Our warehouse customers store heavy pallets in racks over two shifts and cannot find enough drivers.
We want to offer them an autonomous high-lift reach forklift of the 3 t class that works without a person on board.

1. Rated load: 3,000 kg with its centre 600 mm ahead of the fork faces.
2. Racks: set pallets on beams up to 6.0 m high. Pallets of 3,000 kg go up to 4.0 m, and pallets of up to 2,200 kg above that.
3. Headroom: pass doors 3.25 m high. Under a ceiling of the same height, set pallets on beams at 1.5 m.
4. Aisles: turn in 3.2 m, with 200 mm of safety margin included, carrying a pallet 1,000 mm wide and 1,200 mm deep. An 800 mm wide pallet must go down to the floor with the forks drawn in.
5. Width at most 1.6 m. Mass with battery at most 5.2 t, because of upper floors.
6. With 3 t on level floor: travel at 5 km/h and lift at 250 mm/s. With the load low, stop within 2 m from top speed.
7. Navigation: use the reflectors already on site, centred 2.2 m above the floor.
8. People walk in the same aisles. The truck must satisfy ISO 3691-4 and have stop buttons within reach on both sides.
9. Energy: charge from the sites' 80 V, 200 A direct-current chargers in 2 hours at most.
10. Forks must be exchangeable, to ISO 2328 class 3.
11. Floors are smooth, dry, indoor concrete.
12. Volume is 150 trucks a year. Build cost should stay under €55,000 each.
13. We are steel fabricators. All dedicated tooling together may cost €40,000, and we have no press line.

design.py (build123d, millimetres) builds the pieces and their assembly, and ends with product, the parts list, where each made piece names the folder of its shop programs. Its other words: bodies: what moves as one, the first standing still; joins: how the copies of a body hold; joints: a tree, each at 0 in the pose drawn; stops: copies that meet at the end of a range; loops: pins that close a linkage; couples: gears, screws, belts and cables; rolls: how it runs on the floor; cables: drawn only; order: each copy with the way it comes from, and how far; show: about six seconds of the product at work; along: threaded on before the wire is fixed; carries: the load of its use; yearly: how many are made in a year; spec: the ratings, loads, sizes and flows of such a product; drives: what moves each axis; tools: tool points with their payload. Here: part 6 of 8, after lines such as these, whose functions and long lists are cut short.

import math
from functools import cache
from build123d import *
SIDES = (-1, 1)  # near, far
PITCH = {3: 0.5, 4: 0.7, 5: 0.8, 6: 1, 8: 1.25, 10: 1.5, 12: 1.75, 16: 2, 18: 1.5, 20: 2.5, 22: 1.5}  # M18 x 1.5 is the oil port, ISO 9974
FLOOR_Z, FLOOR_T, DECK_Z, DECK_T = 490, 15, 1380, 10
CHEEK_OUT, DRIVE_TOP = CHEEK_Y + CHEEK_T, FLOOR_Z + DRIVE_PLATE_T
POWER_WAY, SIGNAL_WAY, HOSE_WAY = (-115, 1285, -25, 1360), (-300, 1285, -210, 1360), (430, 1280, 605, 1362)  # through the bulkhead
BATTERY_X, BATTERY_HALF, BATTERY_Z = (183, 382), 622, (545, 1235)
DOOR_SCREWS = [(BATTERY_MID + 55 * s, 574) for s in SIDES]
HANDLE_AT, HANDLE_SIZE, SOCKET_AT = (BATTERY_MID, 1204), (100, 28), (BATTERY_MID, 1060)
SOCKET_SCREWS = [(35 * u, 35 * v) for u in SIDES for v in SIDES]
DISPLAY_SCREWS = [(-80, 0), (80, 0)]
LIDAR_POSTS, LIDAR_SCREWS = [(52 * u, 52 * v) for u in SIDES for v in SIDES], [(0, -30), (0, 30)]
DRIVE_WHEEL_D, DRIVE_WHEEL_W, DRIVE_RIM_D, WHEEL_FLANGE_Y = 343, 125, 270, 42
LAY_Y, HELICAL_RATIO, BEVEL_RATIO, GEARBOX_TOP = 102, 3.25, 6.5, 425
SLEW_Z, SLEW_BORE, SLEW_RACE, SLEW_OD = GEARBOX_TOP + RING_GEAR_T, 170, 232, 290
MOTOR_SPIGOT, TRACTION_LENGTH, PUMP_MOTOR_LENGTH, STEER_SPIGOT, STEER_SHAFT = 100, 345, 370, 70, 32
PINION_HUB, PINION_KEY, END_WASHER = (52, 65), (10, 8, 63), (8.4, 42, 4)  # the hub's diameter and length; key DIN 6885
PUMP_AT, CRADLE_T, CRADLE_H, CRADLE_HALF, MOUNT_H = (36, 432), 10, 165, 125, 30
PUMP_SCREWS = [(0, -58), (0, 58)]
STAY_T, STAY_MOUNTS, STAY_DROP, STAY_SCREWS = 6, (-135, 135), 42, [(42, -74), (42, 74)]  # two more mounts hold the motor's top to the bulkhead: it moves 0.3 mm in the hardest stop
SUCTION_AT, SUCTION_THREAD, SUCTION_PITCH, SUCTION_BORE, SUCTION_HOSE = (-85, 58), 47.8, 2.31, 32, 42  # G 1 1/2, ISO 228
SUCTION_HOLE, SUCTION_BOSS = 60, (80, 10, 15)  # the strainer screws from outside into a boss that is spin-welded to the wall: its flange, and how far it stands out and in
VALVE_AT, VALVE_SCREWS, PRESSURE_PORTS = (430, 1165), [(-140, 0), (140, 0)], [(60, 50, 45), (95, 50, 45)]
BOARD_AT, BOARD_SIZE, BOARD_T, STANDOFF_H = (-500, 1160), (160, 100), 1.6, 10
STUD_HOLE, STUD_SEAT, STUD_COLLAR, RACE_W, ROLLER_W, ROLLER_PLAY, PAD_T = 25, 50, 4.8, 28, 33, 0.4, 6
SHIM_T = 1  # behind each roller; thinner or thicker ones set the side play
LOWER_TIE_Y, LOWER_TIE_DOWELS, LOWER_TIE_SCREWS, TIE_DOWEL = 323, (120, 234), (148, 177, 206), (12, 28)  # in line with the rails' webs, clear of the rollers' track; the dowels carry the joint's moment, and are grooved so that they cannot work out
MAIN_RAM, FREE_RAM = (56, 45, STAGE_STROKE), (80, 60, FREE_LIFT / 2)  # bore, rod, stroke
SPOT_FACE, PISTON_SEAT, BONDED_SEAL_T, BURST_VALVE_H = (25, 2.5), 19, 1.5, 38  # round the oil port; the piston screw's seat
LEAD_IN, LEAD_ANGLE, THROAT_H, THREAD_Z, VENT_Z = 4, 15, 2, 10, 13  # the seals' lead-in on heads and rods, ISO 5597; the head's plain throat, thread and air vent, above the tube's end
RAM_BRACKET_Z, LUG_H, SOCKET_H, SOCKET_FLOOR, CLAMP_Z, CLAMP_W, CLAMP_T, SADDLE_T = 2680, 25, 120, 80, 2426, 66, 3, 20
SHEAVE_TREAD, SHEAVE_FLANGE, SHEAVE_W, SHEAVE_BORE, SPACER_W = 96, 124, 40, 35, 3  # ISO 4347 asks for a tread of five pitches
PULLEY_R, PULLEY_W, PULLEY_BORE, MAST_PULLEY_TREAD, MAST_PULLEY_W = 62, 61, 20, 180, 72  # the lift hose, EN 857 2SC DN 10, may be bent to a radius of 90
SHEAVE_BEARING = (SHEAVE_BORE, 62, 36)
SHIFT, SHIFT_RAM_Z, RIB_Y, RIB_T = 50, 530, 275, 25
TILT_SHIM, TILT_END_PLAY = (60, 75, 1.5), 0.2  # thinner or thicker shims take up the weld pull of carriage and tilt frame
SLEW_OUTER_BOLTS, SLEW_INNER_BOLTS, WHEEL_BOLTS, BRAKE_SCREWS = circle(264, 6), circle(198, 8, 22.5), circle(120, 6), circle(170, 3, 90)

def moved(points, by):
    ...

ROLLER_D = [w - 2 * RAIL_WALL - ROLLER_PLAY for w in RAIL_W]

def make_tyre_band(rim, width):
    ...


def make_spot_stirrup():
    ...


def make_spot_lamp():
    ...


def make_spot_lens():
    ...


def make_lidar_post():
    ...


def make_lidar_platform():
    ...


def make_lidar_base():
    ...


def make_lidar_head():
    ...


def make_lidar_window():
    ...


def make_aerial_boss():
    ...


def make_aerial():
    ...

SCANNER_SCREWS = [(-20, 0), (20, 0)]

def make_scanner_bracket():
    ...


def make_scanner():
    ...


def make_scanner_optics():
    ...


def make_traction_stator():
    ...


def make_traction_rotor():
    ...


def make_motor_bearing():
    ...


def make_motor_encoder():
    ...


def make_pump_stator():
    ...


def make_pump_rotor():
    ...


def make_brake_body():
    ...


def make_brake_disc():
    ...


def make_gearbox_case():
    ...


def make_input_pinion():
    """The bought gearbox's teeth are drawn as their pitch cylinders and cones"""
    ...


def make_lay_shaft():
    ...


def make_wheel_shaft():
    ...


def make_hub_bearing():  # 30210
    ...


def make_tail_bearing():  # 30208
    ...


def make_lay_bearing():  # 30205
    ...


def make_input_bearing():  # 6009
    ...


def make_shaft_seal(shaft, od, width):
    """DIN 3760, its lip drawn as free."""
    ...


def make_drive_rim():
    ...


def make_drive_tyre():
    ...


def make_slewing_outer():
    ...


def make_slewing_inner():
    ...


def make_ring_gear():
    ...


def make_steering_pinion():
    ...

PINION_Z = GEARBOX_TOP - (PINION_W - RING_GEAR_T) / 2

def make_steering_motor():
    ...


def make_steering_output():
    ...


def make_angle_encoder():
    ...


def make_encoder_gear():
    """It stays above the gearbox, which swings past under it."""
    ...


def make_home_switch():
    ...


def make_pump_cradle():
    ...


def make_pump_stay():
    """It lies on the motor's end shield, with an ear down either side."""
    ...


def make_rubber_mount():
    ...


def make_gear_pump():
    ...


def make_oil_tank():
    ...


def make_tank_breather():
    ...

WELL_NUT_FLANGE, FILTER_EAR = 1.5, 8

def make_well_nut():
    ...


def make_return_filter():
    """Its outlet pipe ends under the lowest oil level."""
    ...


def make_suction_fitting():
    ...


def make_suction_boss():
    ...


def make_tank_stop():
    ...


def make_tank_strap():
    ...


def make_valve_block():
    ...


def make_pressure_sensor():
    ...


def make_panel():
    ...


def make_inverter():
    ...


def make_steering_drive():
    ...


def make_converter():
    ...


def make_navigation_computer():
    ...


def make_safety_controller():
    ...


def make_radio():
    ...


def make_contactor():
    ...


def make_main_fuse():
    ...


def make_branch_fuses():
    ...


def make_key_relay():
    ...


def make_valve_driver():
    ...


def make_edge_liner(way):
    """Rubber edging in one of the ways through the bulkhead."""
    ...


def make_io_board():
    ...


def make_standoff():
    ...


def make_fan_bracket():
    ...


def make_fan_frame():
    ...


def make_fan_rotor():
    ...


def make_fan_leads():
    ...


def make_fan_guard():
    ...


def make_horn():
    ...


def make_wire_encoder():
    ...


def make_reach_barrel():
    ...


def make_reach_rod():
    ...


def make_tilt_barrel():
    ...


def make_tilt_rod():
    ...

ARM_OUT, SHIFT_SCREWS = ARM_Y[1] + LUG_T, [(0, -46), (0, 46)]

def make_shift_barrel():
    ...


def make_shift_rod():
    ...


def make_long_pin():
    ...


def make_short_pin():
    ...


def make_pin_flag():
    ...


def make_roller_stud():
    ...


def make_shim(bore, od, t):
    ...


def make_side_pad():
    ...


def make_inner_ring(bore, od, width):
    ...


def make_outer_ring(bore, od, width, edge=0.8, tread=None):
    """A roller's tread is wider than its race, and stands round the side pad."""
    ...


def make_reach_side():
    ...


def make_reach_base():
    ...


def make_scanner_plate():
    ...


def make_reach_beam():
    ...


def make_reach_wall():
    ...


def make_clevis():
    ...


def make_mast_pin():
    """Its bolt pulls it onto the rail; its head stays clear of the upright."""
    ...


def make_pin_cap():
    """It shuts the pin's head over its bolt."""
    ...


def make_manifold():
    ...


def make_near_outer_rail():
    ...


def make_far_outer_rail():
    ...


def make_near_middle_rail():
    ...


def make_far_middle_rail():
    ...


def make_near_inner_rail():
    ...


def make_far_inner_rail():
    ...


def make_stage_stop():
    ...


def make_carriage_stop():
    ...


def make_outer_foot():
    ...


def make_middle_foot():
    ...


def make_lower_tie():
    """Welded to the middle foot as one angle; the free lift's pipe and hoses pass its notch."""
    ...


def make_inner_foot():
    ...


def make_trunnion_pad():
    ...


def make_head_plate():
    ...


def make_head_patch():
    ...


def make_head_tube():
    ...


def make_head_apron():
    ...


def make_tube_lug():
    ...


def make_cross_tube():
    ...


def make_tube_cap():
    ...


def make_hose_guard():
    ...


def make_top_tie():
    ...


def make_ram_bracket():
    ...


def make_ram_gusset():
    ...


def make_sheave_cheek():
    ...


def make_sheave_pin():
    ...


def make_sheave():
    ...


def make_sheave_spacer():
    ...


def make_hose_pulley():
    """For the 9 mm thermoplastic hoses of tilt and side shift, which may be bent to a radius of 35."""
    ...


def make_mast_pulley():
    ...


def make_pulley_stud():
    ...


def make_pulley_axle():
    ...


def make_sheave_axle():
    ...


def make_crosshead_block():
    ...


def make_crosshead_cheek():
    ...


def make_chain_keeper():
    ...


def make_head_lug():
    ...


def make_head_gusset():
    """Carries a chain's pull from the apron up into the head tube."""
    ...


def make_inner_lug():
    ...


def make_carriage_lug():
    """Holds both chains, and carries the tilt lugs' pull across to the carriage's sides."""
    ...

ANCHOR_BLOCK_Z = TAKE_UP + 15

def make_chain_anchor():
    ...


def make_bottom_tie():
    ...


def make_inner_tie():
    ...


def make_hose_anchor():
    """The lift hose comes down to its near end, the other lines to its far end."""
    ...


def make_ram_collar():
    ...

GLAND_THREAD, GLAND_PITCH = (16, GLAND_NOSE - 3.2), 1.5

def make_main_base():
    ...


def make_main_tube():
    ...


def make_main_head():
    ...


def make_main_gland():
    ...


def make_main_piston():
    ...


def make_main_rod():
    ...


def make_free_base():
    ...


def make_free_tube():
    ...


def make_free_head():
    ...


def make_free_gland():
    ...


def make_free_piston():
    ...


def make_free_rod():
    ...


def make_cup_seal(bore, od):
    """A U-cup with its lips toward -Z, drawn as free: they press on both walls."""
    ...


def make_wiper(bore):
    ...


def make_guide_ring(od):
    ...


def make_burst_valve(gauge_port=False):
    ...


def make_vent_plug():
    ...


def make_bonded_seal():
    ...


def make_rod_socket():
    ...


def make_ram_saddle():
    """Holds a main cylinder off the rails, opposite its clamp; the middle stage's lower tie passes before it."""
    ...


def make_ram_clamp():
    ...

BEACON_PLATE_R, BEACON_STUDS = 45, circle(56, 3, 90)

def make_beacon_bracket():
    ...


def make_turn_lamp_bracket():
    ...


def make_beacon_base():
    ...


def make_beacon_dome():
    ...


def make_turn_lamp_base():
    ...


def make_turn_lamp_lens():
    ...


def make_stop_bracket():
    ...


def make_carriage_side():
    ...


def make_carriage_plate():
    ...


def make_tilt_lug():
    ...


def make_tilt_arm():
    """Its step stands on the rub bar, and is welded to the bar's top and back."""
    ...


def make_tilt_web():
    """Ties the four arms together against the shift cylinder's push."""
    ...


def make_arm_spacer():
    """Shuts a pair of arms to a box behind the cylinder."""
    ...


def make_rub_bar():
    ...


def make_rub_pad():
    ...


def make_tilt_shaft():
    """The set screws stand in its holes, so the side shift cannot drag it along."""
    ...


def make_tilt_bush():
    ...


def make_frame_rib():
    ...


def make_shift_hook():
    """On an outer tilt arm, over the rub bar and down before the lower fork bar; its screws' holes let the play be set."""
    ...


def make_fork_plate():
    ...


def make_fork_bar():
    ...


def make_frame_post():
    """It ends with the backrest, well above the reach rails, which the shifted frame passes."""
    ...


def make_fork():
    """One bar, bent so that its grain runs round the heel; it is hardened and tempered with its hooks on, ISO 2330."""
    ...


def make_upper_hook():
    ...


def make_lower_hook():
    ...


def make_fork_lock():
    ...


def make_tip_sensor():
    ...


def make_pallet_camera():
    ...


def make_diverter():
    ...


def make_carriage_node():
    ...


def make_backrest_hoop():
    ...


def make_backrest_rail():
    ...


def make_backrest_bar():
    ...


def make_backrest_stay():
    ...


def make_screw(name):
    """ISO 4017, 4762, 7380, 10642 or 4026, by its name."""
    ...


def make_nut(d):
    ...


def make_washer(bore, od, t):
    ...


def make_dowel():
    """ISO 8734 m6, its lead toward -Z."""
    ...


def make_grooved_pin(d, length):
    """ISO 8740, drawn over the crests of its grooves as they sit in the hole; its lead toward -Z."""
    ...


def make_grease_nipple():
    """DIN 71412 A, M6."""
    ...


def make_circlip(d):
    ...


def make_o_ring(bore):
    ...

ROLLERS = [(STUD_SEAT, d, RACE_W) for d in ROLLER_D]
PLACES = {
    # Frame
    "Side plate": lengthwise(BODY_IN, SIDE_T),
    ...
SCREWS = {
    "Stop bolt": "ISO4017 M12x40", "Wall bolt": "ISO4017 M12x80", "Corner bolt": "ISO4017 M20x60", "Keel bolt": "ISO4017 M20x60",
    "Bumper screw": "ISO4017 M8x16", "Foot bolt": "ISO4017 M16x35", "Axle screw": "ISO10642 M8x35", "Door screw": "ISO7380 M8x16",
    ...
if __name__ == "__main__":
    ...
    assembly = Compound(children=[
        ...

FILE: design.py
        *[place * make_screw(SCREWS["Hanger screw"]) for place in PLACES["Hanger screw"]],  # Hanger screw
        *[place * make_spot_stirrup() for place in PLACES["Spot stirrup"]],  # Spot stirrup
        *[place * make_spot_lamp() for place in PLACES["Spot lamp"]],  # Spot lamp
        *[place * make_spot_lens() for place in PLACES["Spot lens"]],  # Spot lens
        *[place * make_screw(SCREWS["Stirrup screw"]) for place in PLACES["Stirrup screw"]],  # Stirrup screw
        *[place * make_lidar_post() for place in PLACES["Lidar post"]],  # Lidar post
        *[place * make_lidar_platform() for place in PLACES["Lidar platform"]],  # Lidar platform
        *[place * make_screw(SCREWS["Platform screw"]) for place in PLACES["Platform screw"]],  # Platform screw
        *[place * make_lidar_base() for place in PLACES["Lidar base"]],  # Lidar base
        *[place * make_lidar_head() for place in PLACES["Lidar head"]],  # Lidar head
        *[place * make_lidar_window() for place in PLACES["Lidar window"]],  # Lidar window
        *[place * make_screw(SCREWS["Lidar screw"]) for place in PLACES["Lidar screw"]],  # Lidar screw
        *[place * make_aerial_boss() for place in PLACES["Aerial boss"]],  # Aerial boss
        *[place * make_aerial() for place in PLACES["Aerial"]],  # Aerial
        *[place * make_scanner_bracket() for place in PLACES["Scanner bracket"]],  # Scanner bracket
        *[place * make_screw(SCREWS["Scanner foot screw"]) for place in PLACES["Scanner foot screw"]],  # Scanner foot screw
        *[place * make_scanner() for place in PLACES["Scanner"]],  # Scanner
        *[place * make_scanner_optics() for place in PLACES["Scanner optics"]],  # Scanner optics
        *[place * make_screw(SCREWS["Scanner screw"]) for place in PLACES["Scanner screw"]],  # Scanner screw
        *[place * make_traction_stator() for place in PLACES["Traction stator"]],  # Traction stator
        *[place * make_traction_rotor() for place in PLACES["Traction rotor"]],  # Traction rotor
        *[place * make_motor_bearing() for place in PLACES["Traction bearing"]],  # Traction bearing
        *[place * make_motor_encoder() for place in PLACES["Traction encoder"]],  # Traction encoder
        *[place * make_screw(SCREWS["Motor bolt"]) for place in PLACES["Motor bolt"]],  # Motor bolt
        *[place * make_brake_body() for place in PLACES["Brake body"]],  # Brake body
        *[place * make_brake_disc() for place in PLACES["Brake disc"]],  # Brake disc
        *[place * make_screw(SCREWS["Brake screw"]) for place in PLACES["Brake screw"]],  # Brake screw
        *[place * make_gearbox_case() for place in PLACES["Gearbox case"]],  # Gearbox case
        *[place * make_input_pinion() for place in PLACES["Input pinion"]],  # Input pinion
        *[place * make_lay_shaft() for place in PLACES["Lay shaft"]],  # Lay shaft
        *[place * make_wheel_shaft() for place in PLACES["Wheel shaft"]],  # Wheel shaft
        *[place * make_hub_bearing() for place in PLACES["Hub bearing"]],  # Hub bearing
        *[place * make_tail_bearing() for place in PLACES["Tail bearing"]],  # Tail bearing
        *[place * make_lay_bearing() for place in PLACES["Lay bearing"]],  # Lay bearing
        *[place * make_input_bearing() for place in PLACES["Input bearing"]],  # Input bearing
        *[place * make_shaft_seal(50, 90, 10) for place in PLACES["Hub seal"]],  # Hub seal
        *[place * make_shaft_seal(45, 75, 8) for place in PLACES["Input seal"]],  # Input seal
        *[place * make_drive_rim() for place in PLACES["Drive rim"]],  # Drive rim
        *[place * make_drive_tyre() for place in PLACES["Drive tyre"]],  # Drive tyre
        *[place * make_tyre_band(DRIVE_RIM_D, DRIVE_WHEEL_W) for place in PLACES["Drive tyre band"]],  # Drive tyre band
        *[place * make_screw(SCREWS["Wheel bolt"]) for place in PLACES["Wheel bolt"]],  # Wheel bolt
        *[place * make_slewing_outer() for place in PLACES["Slewing outer ring"]],  # Slewing outer ring
        *[place * make_slewing_inner() for place in PLACES["Slewing inner ring"]],  # Slewing inner ring
        *[place * make_screw(SCREWS["Slewing bolt"]) for place in PLACES["Slewing bolt"]],  # Slewing bolt
        *[place * make_dowel() for place in PLACES["Dowel"]],  # Dowel
        *[place * make_ring_gear() for place in PLACES["Ring gear"]],  # Ring gear
        *[place * make_screw(SCREWS["Gearbox bolt"]) for place in PLACES["Gearbox bolt"]],  # Gearbox bolt
        *[place * make_steering_motor() for place in PLACES["Steering motor"]],  # Steering motor
        *[place * make_steering_output() for place in PLACES["Steering output"]],  # Steering output
        *[place * make_screw(SCREWS["Steering bolt"]) for place in PLACES["Steering bolt"]],  # Steering bolt
        *[place * make_steering_pinion() for place in PLACES["Steering pinion"]],  # Steering pinion
        *[place * make_washer(*END_WASHER) for place in PLACES["End washer"]],  # End washer
        *[place * make_screw(SCREWS["Pinion screw"]) for place in PLACES["Pinion screw"]],  # Pinion screw
        *[place * make_home_switch() for place in PLACES["Home switch"]],  # Home switch
        *[place * make_angle_encoder() for place in PLACES["Angle encoder"]],  # Angle encoder
        *[place * make_encoder_gear() for place in PLACES["Encoder gear"]],  # Encoder gear
        *[place * make_screw(SCREWS["Angle encoder screw"]) for place in PLACES["Angle encoder screw"]],  # Angle encoder screw
        *[place * make_rubber_mount() for place in PLACES["Rubber mount"]],  # Rubber mount
        *[place * make_pump_cradle() for place in PLACES["Pump cradle"]],  # Pump cradle
        *[place * make_screw(SCREWS["Cradle screw"]) for place in PLACES["Cradle screw"]],  # Cradle screw
        *[place * make_pump_stator() for place in PLACES["Pump stator"]],  # Pump stator
        *[place * make_pump_rotor() for place in PLACES["Pump rotor"]],  # Pump rotor
        *[place * make_motor_bearing() for place in PLACES["Pump bearing"]],  # Pump bearing
        *[place * make_motor_encoder() for place in PLACES["Pump encoder"]],  # Pump encoder
        *[place * make_screw(SCREWS["Pump motor bolt"]) for place in PLACES["Pump motor bolt"]],  # Pump motor bolt
        *[place * make_pump_stay() for place in PLACES["Pump stay"]],  # Pump stay
        *[place * make_screw(SCREWS["Stay screw"]) for place in PLACES["Stay screw"]],  # Stay screw
        *[place * make_gear_pump() for place in PLACES["Gear pump"]],  # Gear pump
        *[place * make_screw(SCREWS["Pump screw"]) for place in PLACES["Pump screw"]],  # Pump screw
        *[place * make_oil_tank() for place in PLACES["Oil tank"]],  # Oil tank
        *[place * make_tank_breather() for place in PLACES["Tank breather"]],  # Tank breather
        *[place * make_return_filter() for place in PLACES["Return filter"]],  # Return filter
        *[place * make_well_nut() for place in PLACES["Well nut"]],  # Well nut
        *[place * make_screw(SCREWS["Filter screw"]) for place in PLACES["Filter screw"]],  # Filter screw
        *[place * make_suction_fitting() for place in PLACES["Suction fitting"]],  # Suction fitting
        *[place * make_suction_boss() for place in PLACES["Suction boss"]],  # Suction boss
        *[place * make_tank_stop() for place in PLACES["Tank stop"]],  # Tank stop
        *[place * make_tank_strap() for place in PLACES["Tank strap"]],  # Tank strap
        *[place * make_screw(SCREWS["Strap screw"]) for place in PLACES["Strap screw"]],  # Strap screw
        *[place * make_valve_block() for place in PLACES["Valve block"]],  # Valve block
        *[place * make_screw(SCREWS["Valve screw"]) for place in PLACES["Valve screw"]],  # Valve screw
        *[place * make_pressure_sensor() for place in PLACES["Pressure sensor"]],  # Pressure sensor
        *[place * make_panel() for place in PLACES["Panel"]],  # Panel
        *[place * make_screw(SCREWS["Panel screw"]) for place in PLACES["Panel screw"]],  # Panel screw
        *[place * make_inverter() for place in PLACES["Traction inverter"]],  # Traction inverter
        *[place * make_inverter() for place in PLACES["Pump inverter"]],  # Pump inverter
        *[place * make_steering_drive() for place in PLACES["Steering drive"]],  # Steering drive
        *[place * make_converter() for place in PLACES["Converter"]],  # Converter
        *[place * make_navigation_computer() for place in PLACES["Navigation computer"]],  # Navigation computer
        *[place * make_safety_controller() for place in PLACES["Safety controller"]],  # Safety controller
        *[place * make_radio() for place in PLACES["Radio"]],  # Radio
        *[place * make_contactor() for place in PLACES["Contactor"]],  # Contactor
        *[place * make_main_fuse() for place in PLACES["Main fuse"]],  # Main fuse
        *[place * make_branch_fuses() for place in PLACES["Branch fuses"]],  # Branch fuses
        *[place * make_key_relay() for place in PLACES["Key relay"]],  # Key relay
        *[place * make_valve_driver() for place in PLACES["Valve driver"]],  # Valve driver
        *[place * make_edge_liner(SIGNAL_WAY) for place in PLACES["Cable liner"]],  # Cable liner
        *[place * make_edge_liner(HOSE_WAY) for place in PLACES["Hose liner"]],  # Hose liner
        *[place * make_screw(SCREWS["Device screw"]) for place in PLACES["Device screw"]],  # Device screw
        *[place * make_standoff() for place in PLACES["Standoff"]],  # Standoff
        *[place * make_io_board() for place in PLACES["IO board"]],  # IO board
        *[place * make_screw(SCREWS["Board screw"]) for place in PLACES["Board screw"]],  # Board screw
        *[place * make_fan_bracket() for place in PLACES["Fan bracket"]],  # Fan bracket
        *[place * make_screw(SCREWS["Fan foot screw"]) for place in PLACES["Fan foot screw"]],  # Fan foot screw
        *[place * make_fan_frame() for place in PLACES["Fan frame"]],  # Fan frame
        *[place * make_fan_rotor() for place in PLACES["Fan rotor"]],  # Fan rotor
        *[place * make_fan_leads() for place in PLACES["Fan leads"]],  # Fan leads
        *[place * make_fan_guard() for place in PLACES["Fan guard"]],  # Fan guard
        *[place * make_screw(SCREWS["Fan screw"]) for place in PLACES["Fan screw"]],  # Fan screw
        *[place * make_horn() for place in PLACES["Horn"]],  # Horn
        *[place * make_reach_side() for place in PLACES["Reach side"]],  # Reach side
        *[place * make_reach_base() for place in PLACES["Reach base"]],  # Reach base
        *[place * make_reach_beam() for place in PLACES["Reach beam"]],  # Reach beam
        *[place * make_reach_wall() for place in PLACES["Reach wall"]],  # Reach wall
        *[place * make_scanner_plate() for place in PLACES["Scanner plate"]],  # Scanner plate
        *[place * make_screw(SCREWS["Scanner plate screw"]) for place in PLACES["Scanner plate screw"]],  # Scanner plate screw
        *[place * make_screw(SCREWS["Load scanner screw"]) for place in PLACES["Load scanner screw"]],  # Load scanner screw
        *[place * make_clevis() for place in PLACES["Clevis"]],  # Clevis
        *[place * make_reach_barrel() for place in PLACES["Reach barrel"]],  # Reach barrel
        *[place * make_reach_rod() for place in PLACES["Reach rod"]],  # Reach rod
        *[place * make_long_pin() for place in PLACES["Long pin"]],  # Long pin
        *[place * make_short_pin() for place in PLACES["Short pin"]],  # Short pin
        *[place * make_pin_flag() for place in PLACES["Pin flag"]],  # Pin flag
        *[place * make_screw(SCREWS["Flag screw"]) for place in PLACES["Flag screw"]],  # Flag screw
        *[place * make_grease_nipple() for place in PLACES["Pin nipple"]],  # Pin nipple
        *[place * make_manifold() for place in PLACES["Manifold"]],  # Manifold
        *[place * make_screw(SCREWS["Manifold screw"]) for place in PLACES["Manifold screw"]],  # Manifold screw
        *[place * make_wire_encoder() for place in PLACES["Wire encoder"]],  # Wire encoder
        *[place * make_screw(SCREWS["Encoder screw"]) for place in PLACES["Encoder screw"]],  # Encoder screw
        *[place * make_roller_stud() for place in PLACES["Roller stud"]],  # Roller stud
        *[place * make_shim(STUD_SEAT, 62, SHIM_T) for place in PLACES["Roller shim"]],  # Roller shim
        *[place * make_inner_ring(*ROLLERS[0]) for place in PLACES["Large roller race"]],  # Large roller race
        *[place * make_outer_ring(*ROLLERS[0], 1, ROLLER_W) for place in PLACES["Large roller"]],  # Large roller
        *[place * make_inner_ring(*ROLLERS[1]) for place in PLACES["Medium roller race"]],  # Medium roller race
        *[place * make_outer_ring(*ROLLERS[1], 1, ROLLER_W) for place in PLACES["Medium roller"]],  # Medium roller
        *[place * make_inner_ring(*ROLLERS[2]) for place in PLACES["Small roller race"]],  # Small roller race
        *[place * make_outer_ring(*ROLLERS[2], 1, ROLLER_W) for place in PLACES["Small roller"]],  # Small roller
        *[place * make_side_pad() for place in PLACES["Side pad"]],  # Side pad
        *[place * make_screw(SCREWS["Pad screw"]) for place in PLACES["Pad screw"]],  # Pad screw
        *[place * make_near_outer_rail() for place in PLACES["Near outer rail"]],  # Near outer rail
        *[place * make_far_outer_rail() for place in PLACES["Far outer rail"]],  # Far outer rail
        *[place * make_grease_nipple() for place in PLACES["Rail nipple"]],  # Rail nipple
        *[place * make_outer_foot() for place in PLACES["Outer foot"]],  # Outer foot
        *[place * make_screw(SCREWS["Mast bolt"]) for place in PLACES["Mast bolt"]],  # Mast bolt
        *[place * make_trunnion_pad() for place in PLACES["Trunnion pad"]],  # Trunnion pad
        *[place * make_mast_pin() for place in PLACES["Mast pin"]],  # Mast pin
        *[place * make_screw(SCREWS["Pin bolt"]) for place in PLACES["Pin bolt"]],  # Pin bolt
        *[place * make_pin_cap() for place in PLACES["Pin cap"]],  # Pin cap
        *[place * make_head_plate() for place in PLACES["Head plate"]],  # Head plate
        *[place * make_head_patch() for place in PLACES["Head patch"]],  # Head patch
        *[place * make_head_tube() for place in PLACES["Head tube"]],  # Head tube
        *[place * make_head_apron() for place in PLACES["Head apron"]],  # Head apron
        *[place * make_head_lug() for place in PLACES["Head lug"]],  # Head lug
        *[place * make_head_gusset() for place in PLACES["Head gusset"]],  # Head gusset
        *[place * make_tube_lug() for place in PLACES["Tube lug"]],  # Tube lug
        *[place * make_cross_tube() for place in PLACES["Cross tube"]],  # Cross tube
        *[place * make_tube_cap() for place in PLACES["Tube cap"]],  # Tube cap
        *[place * make_hose_guard() for place in PLACES["Hose guard"]],  # Hose guard
        *[place * make_ram_saddle() for place in PLACES["Ram saddle"]],  # Ram saddle
        *[place * make_ram_clamp() for place in PLACES["Ram clamp"]],  # Ram clamp
        *[place * make_screw(SCREWS["Clamp screw"]) for place in PLACES["Clamp screw"]],  # Clamp screw
        *[place * make_beacon_bracket() for place in PLACES["Beacon bracket"]],  # Beacon bracket
        *[place * make_beacon_base() for place in PLACES["Beacon base"]],  # Beacon base
        *[place * make_beacon_dome() for place in PLACES["Beacon dome"]],  # Beacon dome
        *[place * make_turn_lamp_bracket() for place in PLACES["Turn lamp bracket"]],  # Turn lamp bracket
        *[place * make_turn_lamp_base() for place in PLACES["Turn lamp base"]],  # Turn lamp base
        *[place * make_turn_lamp_lens() for place in PLACES["Turn lamp lens"]],  # Turn lamp lens
        *[place * make_screw(SCREWS["Lamp bracket screw"]) for place in PLACES["Lamp bracket screw"]],  # Lamp bracket screw
        *[place * make_nut(5) for place in PLACES["Beacon nut"]],  # Beacon nut
        *[place * make_nut(8) for place in PLACES["Turn lamp nut"]],  # Turn lamp nut
        *[place * make_stop_bracket() for place in PLACES["Stop bracket"]],  # Stop bracket
        *[place * make_screw(SCREWS["Stop bracket screw"]) for place in PLACES["Stop bracket screw"]],  # Stop bracket screw
        *[place * make_near_middle_rail() for place in PLACES["Near middle rail"]],  # Near middle rail
        *[place * make_far_middle_rail() for place in PLACES["Far middle rail"]],  # Far middle rail
        *[place * make_stage_stop() for place in PLACES["Stage stop"]],  # Stage stop
        *[place * make_screw(SCREWS["Stage stop screw"]) for place in PLACES["Stage stop screw"]],  # Stage stop screw
        *[place * make_middle_foot() for place in PLACES["Middle foot"]],  # Middle foot
        *[place * make_screw(SCREWS["Middle foot screw"]) for place in PLACES["Middle foot screw"]],  # Middle foot screw
        *[place * make_lower_tie() for place in PLACES["Lower tie"]],  # Lower tie
        *[place * make_screw(SCREWS["Lower tie screw"]) for place in PLACES["Lower tie screw"]],  # Lower tie screw
        *[place * make_grooved_pin(*TIE_DOWEL) for place in PLACES["Tie dowel"]],  # Tie dowel
        *[place * make_top_tie() for place in PLACES["Top tie"]],  # Top tie
        *[place * make_ram_bracket() for place in PLACES["Ram bracket"]],  # Ram bracket
        *[place * make_ram_gusset() for place in PLACES["Ram gusset"]],  # Ram gusset
        *[place * make_sheave_cheek() for place in PLACES["Sheave cheek"]],  # Sheave cheek
        *[place * make_sheave_pin() for place in PLACES["Sheave pin"]],  # Sheave pin
        *[place * make_screw(SCREWS["Sheave pin screw"]) for place in PLACES["Sheave pin screw"]],  # Sheave pin screw
        *[place * make_screw(SCREWS["Keeper screw"]) for place in PLACES["Keeper screw"]],  # Keeper screw
        *[place * make_sheave() for place in PLACES["Sheave"]],  # Sheave
        *[place * make_inner_ring(*SHEAVE_BEARING) for place in PLACES["Sheave bearing inner ring"]],  # Sheave bearing inner ring
        *[place * make_outer_ring(*SHEAVE_BEARING) for place in PLACES["Sheave bearing outer ring"]],  # Sheave bearing outer ring
        *[place * make_sheave_spacer() for place in PLACES["Sheave spacer"]],  # Sheave spacer
        *[place * make_shim(SHEAVE_BORE, 45, SHIM_T) for place in PLACES["Sheave shim"]],  # Sheave shim
        *[place * make_pulley_stud() for place in PLACES["Pulley stud"]],  # Pulley stud
        *[place * make_mast_pulley() for place in PLACES["Mast pulley"]],  # Mast pulley
        *[place * make_hose_pulley() for place in PLACES["Hose pulley"]],  # Hose pulley
        *[place * make_shim(PULLEY_BORE, 28, SHIM_T) for place in PLACES["Pulley shim"]],  # Pulley shim
        *[place * make_circlip(PULLEY_BORE) for place in PLACES["Pulley clip"]],  # Pulley clip
        *[place * make_rod_socket() for place in PLACES["Rod socket"]],  # Rod socket
        *[place * make_screw(SCREWS["Rod bolt"]) for place in PLACES["Rod bolt"]],  # Rod bolt
        *[place * make_near_inner_rail() for place in PLACES["Near inner rail"]],  # Near inner rail
        *[place * make_far_inner_rail() for place in PLACES["Far inner rail"]],  # Far inner rail
        *[place * make_carriage_stop() for place in PLACES["Carriage stop"]],  # Carriage stop
        *[place * make_screw(SCREWS["Carriage stop screw"]) for place in PLACES["Carriage stop screw"]],  # Carriage stop screw
        *[place * make_inner_foot() for place in PLACES["Inner foot"]],  # Inner foot
        *[place * make_bottom_tie() for place in PLACES["Bottom tie"]],  # Bottom tie
        *[place * make_inner_tie() for place in PLACES["Inner tie"]],  # Inner tie
        *[place * make_inner_lug() for place in PLACES["Inner lug"]],  # Inner lug
        *[place * make_hose_anchor() for place in PLACES["Hose anchor"]],  # Hose anchor
        *[place * make_ram_collar() for place in PLACES["Ram collar"]],  # Ram collar
        *[place * make_crosshead_block() for place in PLACES["Crosshead block"]],  # Crosshead block
        *[place * make_crosshead_cheek() for place in PLACES["Crosshead cheek"]],  # Crosshead cheek
        *[place * make_chain_keeper() for place in PLACES["Chain keeper"]],  # Chain keeper
        *[place * make_screw(SCREWS["Crosshead bolt"]) for place in PLACES["Crosshead bolt"]],  # Crosshead bolt
        *[place * make_sheave_axle() for place in PLACES["Sheave axle"]],  # Sheave axle
        *[place * make_circlip(SHEAVE_BORE) for place in PLACES["Sheave clip"]],  # Sheave clip
        *[place * make_pulley_axle() for place in PLACES["Pulley axle"]],  # Pulley axle
        *[place * make_chain_anchor() for place in PLACES["Chain anchor"]],  # Chain anchor
        *[place * make_nut(16) for place in PLACES["Anchor nut"]],  # Anchor nut
        *[place * make_main_base() for place in PLACES["Main base"]],  # Main base
        *[place * make_main_tube() for place in PLACES["Main tube"]],  # Main tube
        *[place * make_main_head() for place in PLACES["Main head"]],  # Main head
        *[place * make_main_gland() for place in PLACES["Main gland"]],  # Main gland
        *[place * make_main_piston() for place in PLACES["Main piston"]],  # Main piston
        *[place * make_main_rod() for place in PLACES["Main rod"]],  # Main rod
        *[place * make_o_ring(MAIN_RAM[0] + 1) for place in PLACES["Main O-ring"]],  # Main O-ring
        *[place * make_cup_seal(MAIN_RAM[1], MAIN_RAM[1] + 10) for place in PLACES["Main rod seal"]],  # Main rod seal
        *[place * make_wiper(MAIN_RAM[1]) for place in PLACES["Main wiper"]],  # Main wiper
        *[place * make_cup_seal(MAIN_RAM[0] - 10, MAIN_RAM[0]) for place in PLACES["Main piston seal"]],  # Main piston seal
        *[place * make_guide_ring(MAIN_RAM[0]) for place in PLACES["Main guide ring"]],  # Main guide ring
        *[place * make_free_base() for place in PLACES["Free base"]],  # Free base
        *[place * make_free_tube() for place in PLACES["Free tube"]],  # Free tube
        *[place * make_free_head() for place in PLACES["Free head"]],  # Free head
        *[place * make_free_gland() for place in PLACES["Free gland"]],  # Free gland
        *[place * make_free_piston() for place in PLACES["Free piston"]],  # Free piston
        *[place * make_free_rod() for place in PLACES["Free rod"]],  # Free rod
        *[place * make_o_ring(FREE_RAM[0] + 1) for place in PLACES["Free O-ring"]],  # Free O-ring
        *[place * make_cup_seal(FREE_RAM[1], FREE_RAM[1] + 10) for place in PLACES["Free rod seal"]],  # Free rod seal
        *[place * make_wiper(FREE_RAM[1]) for place in PLACES["Free wiper"]],  # Free wiper
        *[place * make_cup_seal(FREE_RAM[0] - 10, FREE_RAM[0]) for place in PLACES["Free piston seal"]],  # Free piston seal
        *[place * make_guide_ring(FREE_RAM[0]) for place in PLACES["Free guide ring"]],  # Free guide ring
        *[place * make_bonded_seal() for place in PLACES["Bonded seal"]],  # Bonded seal
        *[place * make_screw(SCREWS["Piston screw"]) for place in PLACES["Piston screw"]],  # Piston screw
        *[place * make_vent_plug() for place in PLACES["Vent plug"]],  # Vent plug
        *[place * make_screw(SCREWS["Main foot screw"]) for place in PLACES["Main foot screw"]],  # Main foot screw
        *[place * make_screw(SCREWS["Free foot screw"]) for place in PLACES["Free foot screw"]],  # Free foot screw
        *[place * make_burst_valve() for place in PLACES["Burst valve"]],  # Burst valve
        *[place * make_burst_valve(gauge_port=True) for place in PLACES["Free burst valve"]],  # Free burst valve
        *[place * make_pressure_sensor() for place in PLACES["Slack switch"]],  # Slack switch
        *[place * make_carriage_side() for place in PLACES["Carriage side"]],  # Carriage side
        *[place * make_carriage_plate() for place in PLACES["Carriage plate"]],  # Carriage plate
        *[place * make_carriage_lug() for place in PLACES["Carriage lug"]],  # Carriage lug
        *[place * make_tilt_lug() for place in PLACES["Tilt lug"]],  # Tilt lug
        *[place * make_tilt_bush() for place in PLACES["Tilt bush"]],  # Tilt bush
        *[place * make_grease_nipple() for place in PLACES["Bush nipple"]],  # Bush nipple
        *[place * make_diverter() for place in PLACES["Diverter"]],  # Diverter
        *[place * make_screw(SCREWS["Diverter screw"]) for place in PLACES["Diverter screw"]],  # Diverter screw
        *[place * make_carriage_node() for place in PLACES["Carriage node"]],  # Carriage node
        *[place * make_screw(SCREWS["Node screw"]) for place in PLACES["Node screw"]],  # Node screw
        *[place * make_tilt_barrel() for place in PLACES["Tilt barrel"]],  # Tilt barrel
        *[place * make_tilt_rod() for place in PLACES["Tilt rod"]],  # Tilt rod
        *[place * make_tilt_arm() for place in PLACES["Tilt arm"]],  # Tilt arm
        *[place * make_tilt_web() for place in PLACES["Tilt web"]],  # Tilt web
        *[place * make_arm_spacer() for place in PLACES["Arm spacer"]],  # Arm spacer
        *[place * make_rub_bar() for place in PLACES["Rub bar"]],  # Rub bar
        *[place * make_rub_pad() for place in PLACES["Rub pad"]],  # Rub pad
        *[place * make_screw(SCREWS["Rub pad screw"]) for place in PLACES["Rub pad screw"]],  # Rub pad screw
        *[place * make_grease_nipple() for place in PLACES["Pad nipple"]],  # Pad nipple
        *[place * make_shift_hook() for place in PLACES["Shift hook"]],  # Shift hook
        *[place * make_screw(SCREWS["Shift hook screw"]) for place in PLACES["Shift hook screw"]],  # Shift hook screw
        *[place * make_shim(*TILT_SHIM) for place in PLACES["Tilt shim"]],  # Tilt shim
        *[place * make_tilt_shaft() for place in PLACES["Tilt shaft"]],  # Tilt shaft
        *[place * make_screw(SCREWS["Shaft set screw"]) for place in PLACES["Shaft set screw"]],  # Shaft set screw
        *[place * make_shift_barrel() for place in PLACES["Shift barrel"]],  # Shift barrel
        *[place * make_shift_rod() for place in PLACES["Shift rod"]],  # Shift rod
        *[place * make_screw(SCREWS["Shift screw"]) for place in PLACES["Shift screw"]],  # Shift screw
        *[place * make_screw(SCREWS["Shift rod bolt"]) for place in PLACES["Shift rod bolt"]],  # Shift rod bolt
        *[place * make_frame_rib() for place in PLACES["Frame rib"]],  # Frame rib
        *[place * make_fork_plate() for place in PLACES["Fork plate"]],  # Fork plate
        *[place * make_fork_bar() for place in PLACES["Fork bar"]],  # Fork bar
        *[place * make_frame_post() for place in PLACES["Frame post"]],  # Frame post
        *[place * make_fork() for place in PLACES["Fork"]],  # Fork
        *[place * make_upper_hook() for place in PLACES["Upper hook"]],  # Upper hook
        *[place * make_lower_hook() for place in PLACES["Lower hook"]],  # Lower hook
        *[place * make_fork_lock() for place in PLACES["Fork lock"]],  # Fork lock
        *[place * make_tip_sensor() for place in PLACES["Tip sensor"]],  # Tip sensor
        *[place * make_screw(SCREWS["Tip screw"]) for place in PLACES["Tip screw"]],  # Tip screw
        *[place * make_pallet_camera() for place in PLACES["Pallet camera"]],  # Pallet camera
        *[place * make_screw(SCREWS["Camera screw"]) for place in PLACES["Camera screw"]],  # Camera screw
        *[place * make_backrest_hoop() for place in PLACES["Backrest hoop"]],  # Backrest hoop
        *[place * make_backrest_rail() for place in PLACES["Backrest rail"]],  # Backrest rail
        *[place * make_backrest_bar() for place in PLACES["Backrest bar"]],  # Backrest bar
        *[place * make_backrest_stay() for place in PLACES["Backrest stay"]],  # Backrest stay
        *[place * make_screw(SCREWS["Backrest bolt"]) for place in PLACES["Backrest bolt"]],  # Backrest bolt
    ])


# ================================================================ Materials and bought units

GREY, RED, CAST, BLACK, ZINC = "#3a4650 paint", "#ea452b paint", "#55606a paint", "#1c1e21 plastic", "zinc steel"
AMBER, AMBER_TYRE, RUBBER = "#f07a1a plastic", "#96601f plastic", "black rubber"
TRACTION = "AC traction motor 80 V 8 kW, 38 N m at 2000 rpm, 100 N m peak, 2300 rpm at most, with safety encoder and thermistor"
PUMP_MOTOR = "AC pump motor 80 V 15 kW, 2200 rpm, with encoder and thermistor"
STEERING = "servo motor 80 V 1.5 kW, 3000 rpm, 4.8 N m, with encoder and planetary reducer 60:1"
GEARBOX = "helical-bevel wheel gearbox 21:1, 2200 N m, oil filled"
INVERTER = "AC motor inverter 80 V 350 A, CAN, with two-channel safe torque off, and precharge from its key input"
ANGLE_ENCODER = "safety absolute encoder PL d, 24 V, with a measuring gear of 20 teeth, module 3"
LOAD_TYRE, DRIVE_TYRE = (f"press-on polyurethane tyre {size} on a steel band" for size in ("330 x 100 x 250", "343 x 125 x 270"))
FAN = "axial fan 120 x 120 x 25, 24 V, 135 m3/h"
BRAKE = "spring-applied brake 100 N m, 24 V, bore 30, 190 x 72.5"
SLEWING = "four-point slewing ring 170 x 290 x 40, sealed, bore H7, with a hole and a slot for dowels"
REACH_CYLINDER = "double-acting hydraulic cylinder 50 / 35 x 720, 210 bar"
TILT_CYLINDER = "double-acting hydraulic cylinder 56 / 32 x 38 with stroke sensor, 210 bar"
SHIFT_CYLINDER = "double-acting hydraulic cylinder 50 / 25 x 100 with front flange and stroke sensor, 210 bar"
LIDAR, SCANNER = "navigation lidar, 360 degrees, 24 V 12 W", "safety laser scanner PL d, 270 degrees, 4 m protective field, 24 V 4 W"
SPOT, BEACON, TURN_LAMP = "blue LED spot lamp 24 V 10 W on a stirrup", "amber LED beacon 24 V 6 W", "amber LED turn lamp 24 V 3 W"
SAFETY_EDGE = "pressure-sensitive safety edge, ISO 13856-2, EPDM 40 round with a self-gripping foot for 8 mm"


def plate(finish=GREY):
    return {"material": "structural steel S355", "finish": finish}


def slab():
    return {"material": "mild steel S235", "finish": GREY}


def alloy():
    return {"material": "aluminium 5052-H32", "finish": "aluminium"}


def plastic(material, finish):
    return {"material": material, "finish": finish}


def turned_from(material, finish=ZINC, *threads):
    return {"material": material, "finish": finish, **({"threads": list(threads)} if threads else {})}


def unit(name, finish, grams, *threads, **more):
    return {"bought": name, "finish": finish, "grams": grams, **({"threads": list(threads)} if threads else {}), **more}


def seal(name):
    return unit(name, "#2a6fb0 plastic", 10, material="TPU")


def guide(name):
    return unit(name, BLACK, 7, material="TPU")


def nipple():
    return unit("cone-head grease nipple M6 x 1 to DIN 71412", ZINC, 3, male(6, 0, -5.5))


def roller(size):
    return f"mast roller bearing {STUD_SEAT} x {ROLLER_D[size]:g} x {ROLLER_W}, full complement, sealed"


def thread(is_male, d, start, end, pitch=None):
    return {"male": is_male, "d": d, "pitch": pitch or PITCH[d], "from": list(start), "to": list(end)}


def male(d, z0, z1, pitch=None):
    return thread(True, d, (0, 0, z0), (0, 0, z1), pitch)


def females(d, z0, z1, points=((0, 0),)):
    return [thread(False, d, (*q, z0), (*q, z1)) for q in points]


BATTERY_THREADS = [thread(False, 8, (x, s * BATTERY_HALF, z), (x, s * (BATTERY_HALF - 16), z)) for s in SIDES for x, z in DOOR_SCREWS]
BATTERY_THREADS += [thread(False, 6, (x, -BATTERY_HALF, z), (x, 14 - BATTERY_HALF, z)) for x, z in moved(SOCKET_SCREWS, SOCKET_AT)]

PIECES = {
    "Side plate": plate(),
    "Button plate": plate(),
    "Leg plate": plate(),
    "Leg top": plate(),
    "Slot roof": plate(),
    "Slot end": plate(),
    "Sill": plate(),
    "Floor pan": plate(),
    "Skirt": plate(),
    "Bulkhead": plate(),
    "Cheek": plate(),
    "Drive plate": plate(),
    "Shelf": plate(),
    "Reach lug": plate(),
    "Battery floor": plate(),
    "Front wall": plate(),
    "Deck": plate(),
    "Cover rib": plate(),
    "Back plate": plate(),
    "Hood tab": slab(),
    "Hood peg": turned_from("mild steel S235", GREY),
    "Shoulder tab": plate(),
    "Tray bar": plate(),
    "Battery guide": plate(),
    "Reach rail": plate(),
    "Reach stop": plate(ZINC),
    "Reach buffer": unit("rubber buffer 50 x 30 with stud M8 x 20", RUBBER, 110, male(8, 0, -20), material="rubber NR"),
    "Wall ballast": slab(),
    "Corner ballast": slab(),
    "Keel ballast": slab(),
    "Nose bumper": unit(f"{SAFETY_EDGE}, 1800 long", RUBBER, 1600, material="rubber EPDM"),
    "Nose carrier": plate(),
    "Side bumper": unit(f"{SAFETY_EDGE}, 1263 long", RUBBER, 1130, material="rubber EPDM"),
    "Side carrier": plate(),
    "Bumper plug": unit("domed end plug for the safety edge, with its 8k2 end resistor", RUBBER, 25, material="rubber EPDM"),
    "Anti-tip foot": turned_from("steel C45", GREY),
    "Load axle": turned_from("alloy steel 42CrMo4"),
    "Load hub": turned_from("steel C45", GREY),
    "Load tyre": unit(LOAD_TYRE, AMBER_TYRE, 3800, material="TPU"),
    "Load tyre band": unit(LOAD_TYRE, "blackened steel", 3800, material="structural steel S355"),
    "Wheel bearing inner ring": unit("ball bearing 6310-2RS, 50 x 110 x 27", "steel", 330),
    "Wheel bearing outer ring": unit("ball bearing 6310-2RS, 50 x 110 x 27", "steel", 770),
    "Wheel spacer": turned_from("steel C45"),
    "Axle shim": unit("shim ring DIN 988 30 x 42 x 1", "steel", 5),
    "Tray roller": unit("conveyor roller 38 x 162 on a 12 mm square axle, 200 kg", ZINC, 650),
    "Battery": unit("lithium iron phosphate traction battery 80 V 280 Ah, 420 A lasting, 560 A for 30 s, with management on CAN, fuse, thermistors and charging contactor", GREY, 340000, *BATTERY_THREADS),
    "Battery plug": unit("battery plug EN 1175, 640 A, 80 V, with pull handle and six auxiliary contacts", BLACK, 1100),
    "Battery door": plate(),
    "Blind door": plate(),
    "Charging socket": unit("DC charging socket 80 V 200 A with pilot contact, CAN pins and cap", BLACK, 700),
    "Retainer": plate(),
    "Hood": plastic("ABS", RED),
    "Hood ledge": plastic("ABS", BLACK),
    "Cover washer": unit("plastic washer M5, 5.3 x 15 x 1.2, wide, nylon", BLACK, 0.2, material="PA6"),
    "Badge": plastic("ABS", "#2b3138 plastic"),
    "Fascia": plastic("ABS", "#2b3138 plastic"),
    "Light strip": plastic("acrylic", "white plastic"),
    "Lower strip": plastic("acrylic", "#4a1618 plastic"),
    "Near shoulder": plastic("ABS", RED),
    "Far shoulder": plastic("ABS", RED),
    "Top cover": plastic("ABS", RED),
    "Console": plastic("ABS", "#2b3138 plastic"),
    "Display": unit("touch display 8 inch, 24 V 10 W, CAN", "#15181c plastic", 450, *females(4, 0, 7, DISPLAY_SCREWS)),
    "Pendant socket": unit("panel socket for the hand pendant, 12 poles, with cap", "chrome", 70, male(22, 0, -25)),
    "Reset button": unit("lit push button 22 mm, 24 V", "#1d4fd0 plastic", 45, male(22, 0, -30)),
    "Key switch": unit("key switch 22 mm, 80 V 1 A", BLACK, 80, male(22, 0, -30)),
    "Stop button": unit("emergency stop button 22 mm, two opening contacts 24 V 6 A", "#d42a22 plastic", 70, male(22, 0, -36)),
    "Panel nut": unit("panel nut M22 x 1.5", BLACK, 4, *females(22, 0, 5)),
    "Post foot": plate(),
    "Post side": plate(),
    "Post front": plate(),
    "Post back": plate(),
    "Arch": slab(),
    "Small grommet": unit("push-in grommet for a hole of 14", RUBBER, 1, material="rubber EPDM"),
    "Grommet": unit("push-in grommet for a hole of 22", RUBBER, 2, material="rubber EPDM"),
    "Crown plate": slab(),
    "Spot plate": plate(),
    "Lamp hanger": plate(),
    "Spot stirrup": unit(SPOT, BLACK, 160, *females(8, 0, 10)),
    "Spot lamp": unit(SPOT, BLACK, 520),
    "Spot lens": unit(SPOT, "#2a46e8 plastic", 40),
    "Lidar post": turned_from("stainless steel 303", "stainless steel"),
    "Lidar platform": alloy(),
    "Lidar base": unit(LIDAR, "#1477c4 paint", 300, *females(5, 0, 12, LIDAR_SCREWS)),
    "Lidar head": unit(LIDAR, "#454b52 paint", 550),
    "Lidar window": unit(LIDAR, "#7a1530 plastic", 40),
    "Aerial boss": slab(),
    "Aerial": unit("whip aerial 2.4 and 5 GHz with stud M8 x 1", "white plastic", 40, male(8, 0, -8, 1)),
    "Scanner bracket": plate(ZINC),
    "Scanner": unit(SCANNER, "#1477c4 paint", 220, *(thread(False, 4, (u, 0, 0), (u, 8, 0)) for u, _ in SCANNER_SCREWS)),
    "Scanner optics": unit(SCANNER, "#15181c plastic", 60),
    "Traction stator": unit(TRACTION, CAST, 44000, *females(8, TRACTION_LENGTH, TRACTION_LENGTH - 16, BRAKE_SCREWS)),
    "Traction rotor": unit(TRACTION, "steel", 15000),
    "Traction bearing": unit(TRACTION, "steel", 350),
    "Traction encoder": unit(TRACTION, BLACK, 120),
    "Brake body": unit(BRAKE, ZINC, 10500),
    "Brake disc": unit(BRAKE, "blackened steel", 900),
    "Gearbox case": unit(GEARBOX, CAST, 42000, *females(10, GEARBOX_TOP, GEARBOX_TOP - 15, SLEW_INNER_BOLTS)),
    "Input pinion": unit(GEARBOX, "steel", 1200),
    "Lay shaft": unit(GEARBOX, "steel", 5200),
    "Wheel shaft": unit(GEARBOX, "steel", 8000, *females(12, -WHEEL_FLANGE_Y, -28, WHEEL_BOLTS)),
    "Hub bearing": unit(GEARBOX, "steel", 550),
    "Tail bearing": unit(GEARBOX, "steel", 420),

    "Lay bearing": unit(GEARBOX, "steel", 150),
    "Input bearing": unit(GEARBOX, "steel", 250),
    "Hub seal": unit(GEARBOX, RUBBER, 50),
    "Input seal": unit(GEARBOX, RUBBER, 35),
    "Drive rim": turned_from("steel C45", GREY),
    "Drive tyre": unit(DRIVE_TYRE, AMBER_TYRE, 4500, material="TPU"),
    "Drive tyre band": unit(DRIVE_TYRE, "blackened steel", 5100, material="structural steel S355"),
    "Slewing outer ring": unit(SLEWING, "steel", 6200, *females(12, FLOOR_Z - SLEW_Z, 3, SLEW_OUTER_BOLTS)),
    "Slewing inner ring": unit(SLEWING, "steel", 5600),
    "Dowel": unit("parallel pin ISO 8734, 12 m6 x 40, hardened", "steel", 35),
    "Ring gear": turned_from("steel C45", "steel"),
    "Steering motor": unit(STEERING, BLACK, 12500),
    "Steering output": unit(STEERING, "steel", 1050, *females(8, PINION_Z - DRIVE_TOP + 0.5, PINION_Z - DRIVE_TOP + 22)),
    "Steering pinion": turned_from("case-hardening steel 16MnCr5", "steel"),
    "End washer": unit("shaft end washer 8.4 x 42 x 4", ZINC, 42),
    "Home switch": unit("inductive switch M12 x 1, range 4 mm, 24 V, PNP", "chrome", 60, male(12, 0, -60, 1)),
    "Angle encoder": unit(ANGLE_ENCODER, "aluminium", 480),
    "Encoder gear": unit(ANGLE_ENCODER, BLACK, 280),
    "Rubber mount": unit("rubber mount 40 x 30, 55 Shore A, 220 N/mm, M8 stud and M8 hole", RUBBER, 85, male(8, 0, -13), *females(8, MOUNT_H, MOUNT_H - 12), material="rubber NR"),
    "Pump cradle": slab(),
    "Pump stator": unit(PUMP_MOTOR, CAST, 50000, *females(10, 0, 20, [(y, x) for x, y in PUMP_SCREWS]), *females(8, PUMP_MOTOR_LENGTH, PUMP_MOTOR_LENGTH - 16, [(y, -x) for x, y in STAY_SCREWS])),
    "Pump rotor": unit(PUMP_MOTOR, "steel", 17000),
    "Pump bearing": unit(PUMP_MOTOR, "steel", 350),
    "Pump encoder": unit(PUMP_MOTOR, BLACK, 120),
    "Pump stay": plate(ZINC),
    "Gear pump": unit("gear pump 22.5 cm3, 250 bar, with suction elbow DN 32", "aluminium", 4600),
    "Oil tank": plastic("HDPE", BLACK),
    "Tank breather": unit("push-in filler breather 10 micron with dipstick and grommet for a 25 mm hole", BLACK, 110, material="rubber NBR"),
    "Return filter": unit("tank-top return filter 80 l/min, 25 micron, with bypass and flange gasket, for a 72 mm hole", "aluminium", 1000),
    "Well nut": unit("well nut M6 for a hole of 13", RUBBER, 4, *females(6, WELL_NUT_FLANGE, -16), material="rubber NBR"),
    "Suction fitting": unit("screw-in suction strainer G 1 1/2 with hose tail DN 32, nitrile gasket and drain plug", ZINC, 620, male(SUCTION_THREAD, 0, -25, SUCTION_PITCH)),
    "Suction boss": unit("spin-weld tank boss, polyethylene, G 1 1/2 inside", BLACK, 45, thread(False, SUCTION_THREAD, (0, 0, SUCTION_BOSS[1]), (0, 0, -SUCTION_BOSS[2]), SUCTION_PITCH), material="HDPE"),
    "Tank stop": plate(),
    "Tank strap": plate(ZINC),
    "Valve block": unit("proportional valve block, four sections, seat valve, relief at 210 bar and port reliefs, coils 24 V 1.2 A", ZINC, 16000, *(thread(False, 10, (x, y, z), (x, y - 14, z), 1) for x, y, z in PRESSURE_PORTS)),
    "Pressure sensor": unit("pressure sensor 250 bar, M10 x 1, 24 V, 4 to 20 mA", "stainless steel", 90, male(10, 0, -10, 1)),
    "Panel": alloy(),
    "Traction inverter": unit(INVERTER, BLACK, 3600),
    "Pump inverter": unit(INVERTER, BLACK, 3600),
    "Steering drive": unit("servo drive 80 V 50 A, CAN, with two-channel safe torque off, and precharge from its key input", BLACK, 900),
    "Converter": unit("isolated DC converter 80 V to 24 V, 600 W, fused", "aluminium", 1100),
    "Navigation computer": unit("fanless navigation computer 24 V 35 W, Ethernet and CAN", "aluminium", 1300),
    "Safety controller": unit("safety controller 24 V 8 W, PL e, with speed monitor, CANopen Safety, analogue inputs and a two-pole brake output of 4 A", "#e8c020 plastic", 500),
    "Radio": unit("WLAN client 24 V 5 W", "aluminium", 280),
    "Contactor": unit("main contactor 80 V 600 A with mirror contact, coil 24 V", BLACK, 1100),
    "Main fuse": unit("bolt-in fuse 425 A 80 V in its holder", BLACK, 220),
    "Branch fuses": unit("holder with three bolt-in fuses 80 V, 50 A, and 15 A and 1 A on a common feed", BLACK, 150),
    "Key relay": unit("DC relay 80 V 50 A, 150 A inrush, with blow-out magnet, coil 80 V 0.05 A with suppressor", BLACK, 190),
    "Valve driver": unit("valve driver 24 V, CAN, nine current-regulated outputs of 2 A, fused at 7.5 A, with two-channel safe shut-off", "aluminium", 450),
    "Cable liner": unit("rubber edging for an opening of 90 x 75", RUBBER, 25, material="rubber EPDM"),
    "Hose liner": unit("rubber edging for an opening of 175 x 82", RUBBER, 40, material="rubber EPDM"),
    "Standoff": unit("male-female hexagon standoff M3 x 10 + 6, 5.5 across flats, brass", "brass", 2.23, male(3, -0.75, -6), *females(3, STANDOFF_H, 4), material="brass"),
    "IO board": {"material": "FR4", "finish": "#1c6b3a plastic"},
    "Fan bracket": plate(ZINC),
    "Fan frame": unit(FAN, BLACK, 101.5),
    "Fan rotor": unit(FAN, BLACK, 70),
    "Fan leads": unit(FAN, BLACK, 0.18),
    "Fan guard": unit("finger guard for a fan of 120", ZINC, 40),
    "Horn": unit("disc horn 24 V 1.5 A with stud M8", BLACK, 180, male(8, 0, -14)),
    "Reach side": plate(),
    "Reach base": plate(),
    "Reach beam": plate(),
    "Reach wall": plate(),
    "Scanner plate": plate(ZINC),
    "Clevis": slab(),
    "Reach barrel": unit(REACH_CYLINDER, GREY, 8800),
    "Reach rod": unit(REACH_CYLINDER, "chrome", 6900),
    "Long pin": turned_from("alloy steel 42CrMo4"),
    "Short pin": turned_from("alloy steel 42CrMo4"),
    "Pin flag": plate(ZINC),
    "Pin nipple": nipple(),
    "Manifold": unit("aluminium hose manifold with five lines, 250 bar, and plugs for the mast harness", "aluminium", 2800),
    "Wire encoder": unit("safety draw-wire encoder PL d, two channels, with wire-break monitoring, 24 V, CANopen Safety", "aluminium", 900),
    "Roller stud": turned_from("structural steel S355", "steel"),
    "Roller shim": unit("shim ring DIN 988 50 x 62 x 1", "steel", 8),
    "Large roller race": unit(roller(0), "steel", 400),
    "Large roller": unit(roller(0), "steel", 2580),
    "Medium roller race": unit(roller(1), "steel", 400),
    "Medium roller": unit(roller(1), "steel", 1810),
    "Small roller race": unit(roller(2), "steel", 400),
    "Small roller": unit(roller(2), "steel", 1120),
    "Side pad": turned_from("phosphor bronze", "bronze"),
    "Near outer rail": plate(),
    "Far outer rail": plate(),
    "Rail nipple": nipple(),
    "Outer foot": plate(),
    "Trunnion pad": plate(),
    "Mast pin": turned_from("alloy steel 42CrMo4", GREY),
    "Pin cap": unit("push-in cap for a counterbore of 20", "#3a4650 plastic", 1, material="rubber EPDM"),
    "Head plate": plate(),
    "Head patch": plate(),
    "Head tube": plate(),
    "Head apron": plate(),
    "Head lug": plate(),
    "Head gusset": plate(),
    "Tube lug": plate(),
    "Cross tube": plate(),
    "Tube cap": plate(),
    "Hose guard": plate(),
    "Ram saddle": plate(),
    "Ram clamp": plate(ZINC),
    "Beacon bracket": plate(),
    "Beacon base": unit(BEACON, BLACK, 240, *(thread(True, 5, (*q, 0), (*q, -22)) for q in BEACON_STUDS)),
    "Beacon dome": unit(BEACON, AMBER, 110),
    "Turn lamp bracket": plate(),
    "Turn lamp base": unit(TURN_LAMP, BLACK, 130, thread(True, 8, (0, 0, 0), (0, -24, 0))),
    "Turn lamp lens": unit(TURN_LAMP, AMBER, 60),
    "Beacon nut": {"bought": "ISO4032 M5"},
    "Turn lamp nut": {"bought": "ISO4032 M8"},
    "Stop bracket": plate(),
    "Near middle rail": plate(),
    "Far middle rail": plate(),
    "Stage stop": plate(),
    "Middle foot": plate(),
    "Lower tie": plate(),
    "Tie dowel": unit("grooved pin ISO 8740, 12 x 28, steel, 102 kN in double shear", "steel", 25),
    "Top tie": plate(),
    "Ram bracket": plate(),
    "Ram gusset": plate(),
    "Sheave cheek": plate(),
    "Sheave pin": turned_from("alloy steel 42CrMo4"),
    "Sheave": turned_from("steel C45", "blackened steel"),
    "Sheave bearing inner ring": unit("sealed full-complement roller bearing NNF 5007, 35 x 62 x 36", "steel", 170),
    "Sheave bearing outer ring": unit("sealed full-complement roller bearing NNF 5007, 35 x 62 x 36", "steel", 270),
    "Sheave spacer": plate(ZINC),
    "Sheave shim": unit("shim ring DIN 988 35 x 45 x 1", "steel", 5),
    "Pulley stud": turned_from("structural steel S355", "steel"),
    "Mast pulley": turned_from("acetal (POM)", BLACK),
    "Hose pulley": turned_from("acetal (POM)", BLACK),
    "Pulley clip": unit("shaft circlip DIN 471 20 x 1.2, groove 19 x 1.3", "blackened steel", 1.3, material="spring steel", flexible=True),
    "Rod socket": turned_from("steel C45", GREY),
    "Near inner rail": plate(),
    "Far inner rail": plate(),
    "Carriage stop": plate(),
    "Inner foot": plate(),
    "Bottom tie": plate(),
    "Inner tie": plate(),
    "Inner lug": plate(),
    "Hose anchor": plate(),
    "Ram collar": plate(),
    "Crosshead block": plate(),
    "Crosshead cheek": plate(),
    "Chain keeper": slab(),
    "Sheave axle": turned_from("alloy steel 42CrMo4"),
    "Sheave clip": unit("shaft circlip DIN 471 35 x 1.5, groove 33 x 1.6", "blackened steel", 4, material="spring steel", flexible=True),
    "Pulley axle": turned_from("steel C45"),
    "Chain anchor": unit("chain anchor M16 for leaf chain LH1244", ZINC, 290, male(16, ANCHOR_BLOCK_Z, -LUG_H - 38)),
    "Anchor nut": {"bought": "ISO4032 M16"},
    "Main base": turned_from("structural steel S355", GREY),
    "Main tube": plate(),
    "Main head": turned_from("structural steel S355", GREY, thread(False, MAIN_RAM[0] + 4, (0, 0, GLAND_THREAD[1]), (0, 0, THREAD_Z), GLAND_PITCH)),
    "Main gland": turned_from("ductile iron", "steel", male(MAIN_RAM[0] + 4, *GLAND_THREAD[::-1], GLAND_PITCH)),
    "Main piston": turned_from("steel C45", "steel"),
    "Main rod": turned_from("steel C45", "chrome"),
    "Main O-ring": {"bought": "ORING 57x2.5"},
    "Main rod seal": seal("hydraulic rod seal 45 x 55 x 7, polyurethane u-cup, 400 bar"),
    "Main wiper": seal("rod wiper 45 x 55 x 7 / 10, polyurethane in a steel case"),
    "Main piston seal": seal("hydraulic piston seal 46 x 56 x 7, polyurethane u-cup, 400 bar"),
    "Main guide ring": guide("slit guide ring 51 x 56 x 10"),
    "Free base": turned_from("structural steel S355", GREY),
    "Free tube": plate(),
    "Free head": turned_from("structural steel S355", GREY, thread(False, FREE_RAM[0] + 4, (0, 0, GLAND_THREAD[1]), (0, 0, THREAD_Z), GLAND_PITCH)),
    "Free gland": turned_from("ductile iron", "steel", male(FREE_RAM[0] + 4, *GLAND_THREAD[::-1], GLAND_PITCH)),
    "Free piston": turned_from("steel C45", "steel"),
    "Free rod": turned_from("steel C45", "chrome"),
    "Free O-ring": {"bought": "ORING 81x2.5"},
    "Free rod seal": seal("hydraulic rod seal 60 x 70 x 7, polyurethane u-cup, 400 bar"),
    "Free wiper": seal("rod wiper 60 x 70 x 7 / 10, polyurethane in a steel case"),
    "Free piston seal": seal("hydraulic piston seal 70 x 80 x 7, polyurethane u-cup, 400 bar"),
    "Free guide ring": guide("slit guide ring 75 x 80 x 10"),
    "Bonded seal": unit("bonded seal 16.7 x 24 x 1.5, steel with a nitrile lip", ZINC, 3),
    "Vent plug": unit("sintered bronze breather M5", "bronze", 3, male(5, 0, -5)),
    "Burst valve": unit("banjo with hose-burst valve and bleed screw M18 x 1.5, 250 bar", ZINC, 190, male(18, 0, -12)),
    "Free burst valve": unit("banjo with hose-burst valve and bleed screw M18 x 1.5, 250 bar, with a gauge port M10 x 1 on the cylinder's side", ZINC, 185, male(18, 0, -12), thread(False, 10, (0, 0, BURST_VALVE_H), (0, 0, BURST_VALVE_H - 14), 1)),
    "Slack switch": unit("pressure switch M10 x 1, opens under 9 bar within 1 bar, bears 300 bar, 24 V", ZINC, 90, male(10, 0, -10, 1)),
    "Carriage side": plate(),
    "Carriage plate": plate(),
    "Carriage lug": plate(),
    "Tilt lug": plate(),
    "Tilt bush": turned_from("phosphor bronze", "bronze"),
    "Bush nipple": nipple(),
    "Diverter": unit("diverter valve for tilt and side shift with load-holding valves, 250 bar, coil 24 V 1.2 A", ZINC, 1900),
    "Carriage node": unit("I/O module IP67, 24 V, CAN, with two PNP inputs, three analogue inputs, an output of 2 A and a port for the camera", BLACK, 350),
    "Tilt barrel": unit(TILT_CYLINDER, GREY, 2700),
    "Tilt rod": unit(TILT_CYLINDER, "chrome", 1400),
    "Tilt arm": plate(),
    "Tilt web": plate(),
    "Arm spacer": plate(),
    "Rub bar": plate(),
    "Rub pad": {"material": "phosphor bronze", "finish": "bronze"},
    "Pad nipple": nipple(),
    "Shift hook": plate(ZINC),
    "Tilt shim": unit("shim ring DIN 988 60 x 75 x 1.5", "steel", 19),
    "Tilt shaft": turned_from("alloy steel 42CrMo4", "chrome"),
    "Shift barrel": unit(SHIFT_CYLINDER, GREY, 2600),
    "Shift rod": unit(SHIFT_CYLINDER, "chrome", 1000, *females(12, RIB_Y - ARM_OUT, RIB_Y - ARM_OUT - 24)),
    "Frame rib": plate(),
    "Fork plate": plate(),
    "Fork bar": plate(),
    "Frame post": plate(),
    "Fork": {"material": "alloy steel 42CrMo4", "finish": GREY},
    "Upper hook": {"material": "alloy steel 42CrMo4", "finish": GREY},
    "Lower hook": {"material": "alloy steel 42CrMo4", "finish": GREY},
    "Fork lock": unit("sprung fork locking pin kit, M12, for notches of 10", ZINC, 60, male(12, 0, -30)),
    "Tip sensor": unit("fork tip photo sensor 24 V, PNP", BLACK, 40),
    "Pallet camera": unit("time-of-flight pallet camera 24 V 8 W", BLACK, 260),
    "Backrest hoop": slab(),
    "Backrest rail": slab(),
    "Backrest bar": slab(),
    "Backrest stay": plate(),
    "Pulley shim": unit("shim ring DIN 988 20 x 28 x 1", "steel", 2.4),
}
